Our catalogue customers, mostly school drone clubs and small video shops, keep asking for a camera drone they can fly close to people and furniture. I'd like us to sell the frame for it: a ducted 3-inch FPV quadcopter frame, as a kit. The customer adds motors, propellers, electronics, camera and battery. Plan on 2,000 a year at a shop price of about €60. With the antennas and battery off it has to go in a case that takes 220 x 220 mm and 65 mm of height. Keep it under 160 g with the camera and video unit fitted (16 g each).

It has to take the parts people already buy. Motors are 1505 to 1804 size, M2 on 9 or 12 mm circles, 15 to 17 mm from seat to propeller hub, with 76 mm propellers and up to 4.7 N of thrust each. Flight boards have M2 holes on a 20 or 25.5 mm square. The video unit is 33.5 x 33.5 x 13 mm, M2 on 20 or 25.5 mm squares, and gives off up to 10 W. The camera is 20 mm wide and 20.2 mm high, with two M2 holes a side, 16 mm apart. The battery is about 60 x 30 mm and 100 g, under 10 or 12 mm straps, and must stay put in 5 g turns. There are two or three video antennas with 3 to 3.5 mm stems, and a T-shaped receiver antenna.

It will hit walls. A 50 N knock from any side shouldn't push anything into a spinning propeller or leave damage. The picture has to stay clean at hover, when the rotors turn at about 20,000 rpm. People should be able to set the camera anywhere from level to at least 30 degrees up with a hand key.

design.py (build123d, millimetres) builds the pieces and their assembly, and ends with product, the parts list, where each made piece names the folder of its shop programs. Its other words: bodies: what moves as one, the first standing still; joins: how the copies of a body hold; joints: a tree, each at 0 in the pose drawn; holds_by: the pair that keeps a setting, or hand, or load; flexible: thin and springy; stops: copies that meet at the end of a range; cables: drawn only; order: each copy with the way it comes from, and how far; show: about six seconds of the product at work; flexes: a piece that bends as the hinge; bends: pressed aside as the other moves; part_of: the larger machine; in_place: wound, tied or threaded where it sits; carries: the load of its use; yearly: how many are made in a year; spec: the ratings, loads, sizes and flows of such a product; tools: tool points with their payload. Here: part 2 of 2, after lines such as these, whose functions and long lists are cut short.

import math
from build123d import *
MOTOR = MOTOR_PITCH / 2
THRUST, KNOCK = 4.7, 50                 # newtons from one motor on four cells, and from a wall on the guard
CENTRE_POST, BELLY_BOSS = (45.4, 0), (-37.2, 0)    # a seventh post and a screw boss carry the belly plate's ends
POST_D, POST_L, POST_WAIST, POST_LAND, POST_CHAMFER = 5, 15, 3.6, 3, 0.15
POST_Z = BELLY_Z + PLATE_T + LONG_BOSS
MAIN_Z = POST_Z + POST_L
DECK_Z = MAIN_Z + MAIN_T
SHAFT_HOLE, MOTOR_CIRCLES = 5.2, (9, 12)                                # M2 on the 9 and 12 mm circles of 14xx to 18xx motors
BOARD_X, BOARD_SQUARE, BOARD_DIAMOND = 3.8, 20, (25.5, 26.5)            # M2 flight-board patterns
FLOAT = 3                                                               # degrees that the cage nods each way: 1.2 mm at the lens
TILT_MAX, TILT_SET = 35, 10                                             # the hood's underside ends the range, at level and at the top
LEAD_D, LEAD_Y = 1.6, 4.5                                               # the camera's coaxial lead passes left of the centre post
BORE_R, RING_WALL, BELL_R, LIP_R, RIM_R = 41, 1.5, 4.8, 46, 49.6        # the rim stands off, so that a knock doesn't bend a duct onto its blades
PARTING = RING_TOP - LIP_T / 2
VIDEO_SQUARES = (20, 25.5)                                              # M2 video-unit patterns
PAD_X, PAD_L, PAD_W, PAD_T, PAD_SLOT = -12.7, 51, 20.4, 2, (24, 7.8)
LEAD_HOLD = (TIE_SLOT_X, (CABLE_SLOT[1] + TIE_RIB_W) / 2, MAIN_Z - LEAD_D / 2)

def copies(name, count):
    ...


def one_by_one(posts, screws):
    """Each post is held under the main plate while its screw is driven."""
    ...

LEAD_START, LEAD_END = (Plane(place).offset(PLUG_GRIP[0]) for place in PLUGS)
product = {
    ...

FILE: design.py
    # The kit has no motors, drivers or supply. One rail, 9 V 2 A from the builder's flight board, ends at the video unit's six-pin socket, in the cradle's rear door.
    # The unit feeds the camera, and takes its video signal, through one coaxial lead with a keyed plug at each end. Its bow gives slack for tilt and float,
    # and lets the unit be plugged in before it goes into the cradle; the cable tie is closed after that. The builder's two antennas stand in the side holders and plug into the unit's sides.
    "cables": [{"d": LEAD_D, "finish": "black rubber", "through": [
        ["camera", list(LEAD_START.origin), list(LEAD_START.z_dir)],
        ["frame", [CENTRE_POST[0], LEAD_Y, POST_Z + 0.4 * POST_L], [-1, 0, 0]],
        ["frame", list(LEAD_HOLD), [-1, 0, 0]],
        ["frame", [LEAD_END.origin.X + 4 * LEAD_D, LEAD_Y, POST_Z], [0, 0, -1]],
        ["frame", list(LEAD_END.origin), list(-LEAD_END.z_dir)],
    ]}],
    "order": [
        {"put": ["Main plate-1"]},
        *one_by_one(copies("Post", 4), copies("Deck screw", 4)),
        {"group": "cage", "steps": [
            {"put": ["Upper damper plate-1"]},
            {"put": ["Cheek-1"], "path": [[0, -2.3, 0], [0, 0, 35]]},
            {"put": ["Cheek-2"], "path": [[0, 2.3, 0], [0, 0, 35]]},
            {"group": "hood", "steps": [{"put": ["Hood-1"]}, {"put": copies("Cross post", 2), "from": [0, -1, 0], "travel": 25}]},
            {"put": ["@hood"], "from": [0, 0, 1], "travel": 15},
            {"put": ["Cage screw-1", "Cage screw-2"], "from": [0, 1, 0], "travel": 25},
            {"put": ["Cage screw-3", "Cage screw-4"], "from": [0, -1, 0], "travel": 25},
            {"put": copies("Damper", 6), "from": [0, 0, -1], "travel": 20},
            {"put": ["Lower damper plate-1"], "from": [0, 0, -1], "travel": 20},
        ]},
        {"put": ["@cage"], "from": [0, 0, 1], "travel": 25},
        *one_by_one(["Post-5", "Post-6", "Post-7"], copies("Nose screw", 3)),
        {"group": "camera", "steps": [{"put": ["Camera-1"]}, {"put": ["Lead plug-1"], "from": list(LEAD_START.z_dir), "travel": 10}]},
        {"put": ["@camera"], "from": [1, 0, 0], "travel": 40},
        {"put": ["Camera screw-1"], "from": [0, 1, 0], "travel": 30},
        {"put": ["Camera screw-2"], "from": [0, -1, 0], "travel": 30},
        {"put": [*copies("Side antenna holder", 2), "Tail antenna holder-1"], "from": [0, 0, -1], "travel": 25},
        {"put": ["Cradle-1"], "from": [0, 0, -1], "travel": 15},
        {"put": ["Guard-1"], "from": [0, 0, -1], "travel": 25},
        {"put": copies("Guard screw", 4), "from": [0, 0, -1], "travel": 25},
        {"group": "belly", "steps": [
            {"put": ["Belly plate-1"]},
            {"put": ["Video unit-1"], "from": [0, 0, 1], "travel": 10},
            {"put": copies("Video unit screw", 4), "from": [0, 0, -1], "travel": 10},
            {"put": ["Lead plug-2"], "from": [1, 0, 0], "travel": 10},
        ]},
        {"put": ["@belly"], "from": [0, 0, -1], "travel": 20},
        {"put": [*copies("Belly screw", 3), "Belly tail screw-1"], "from": [0, 0, -1], "travel": 30},
        {"put": ["Cable tie-1"], "in_place": "tied"},
        {"put": ["Battery pad-1"], "from": [0, 0, 1], "travel": 10},
    ],
    "show": [
        {"move": {"camera tilt": -TILT_SET}, "seconds": 1},
        {"move": {"camera tilt": TILT_MAX - TILT_SET}, "seconds": 1.6},
        {"move": {"camera tilt": 0}, "seconds": 1},
        *[{"move": {"cage float": nod * FLOAT}, "seconds": 0.4} for nod in (-1, 1, -1, 1, -0.5, 0)],
    ],
    "tools": [{"on": "Battery pad-1", "at": [PAD_X, 0, DECK_Z + PAD_T], "payload_kg": 0.1}],    # a 4S 850 mAh pack
    "carries": [{"on": ["Battery pad-1"], "newtons": 5}],               # a 100 g pack at 5 g
    "spec": {
        "grams": 131,
        "mates": [*[["Main plate-1", f"PCD {d}"] for d in MOTOR_CIRCLES], ["Main plate-1", f"holes {BOARD_SQUARE}"],
                  *[["Belly plate-1", f"holes {side}"] for side in VIDEO_SQUARES]],
        "loads": [{"on": "Main plate-1", "newtons": THRUST, "way": [0, 0, 1], "at": [x, y, MAIN_Z]} for x in (-MOTOR, MOTOR) for y in (-MOTOR, MOTOR)]
                 + [{"on": "Guard-1", "newtons": KNOCK, "way": [-1, 0, 0], "at": [MOTOR + RIM_R, MOTOR, POST_Z + PARTING]}],
    },
}
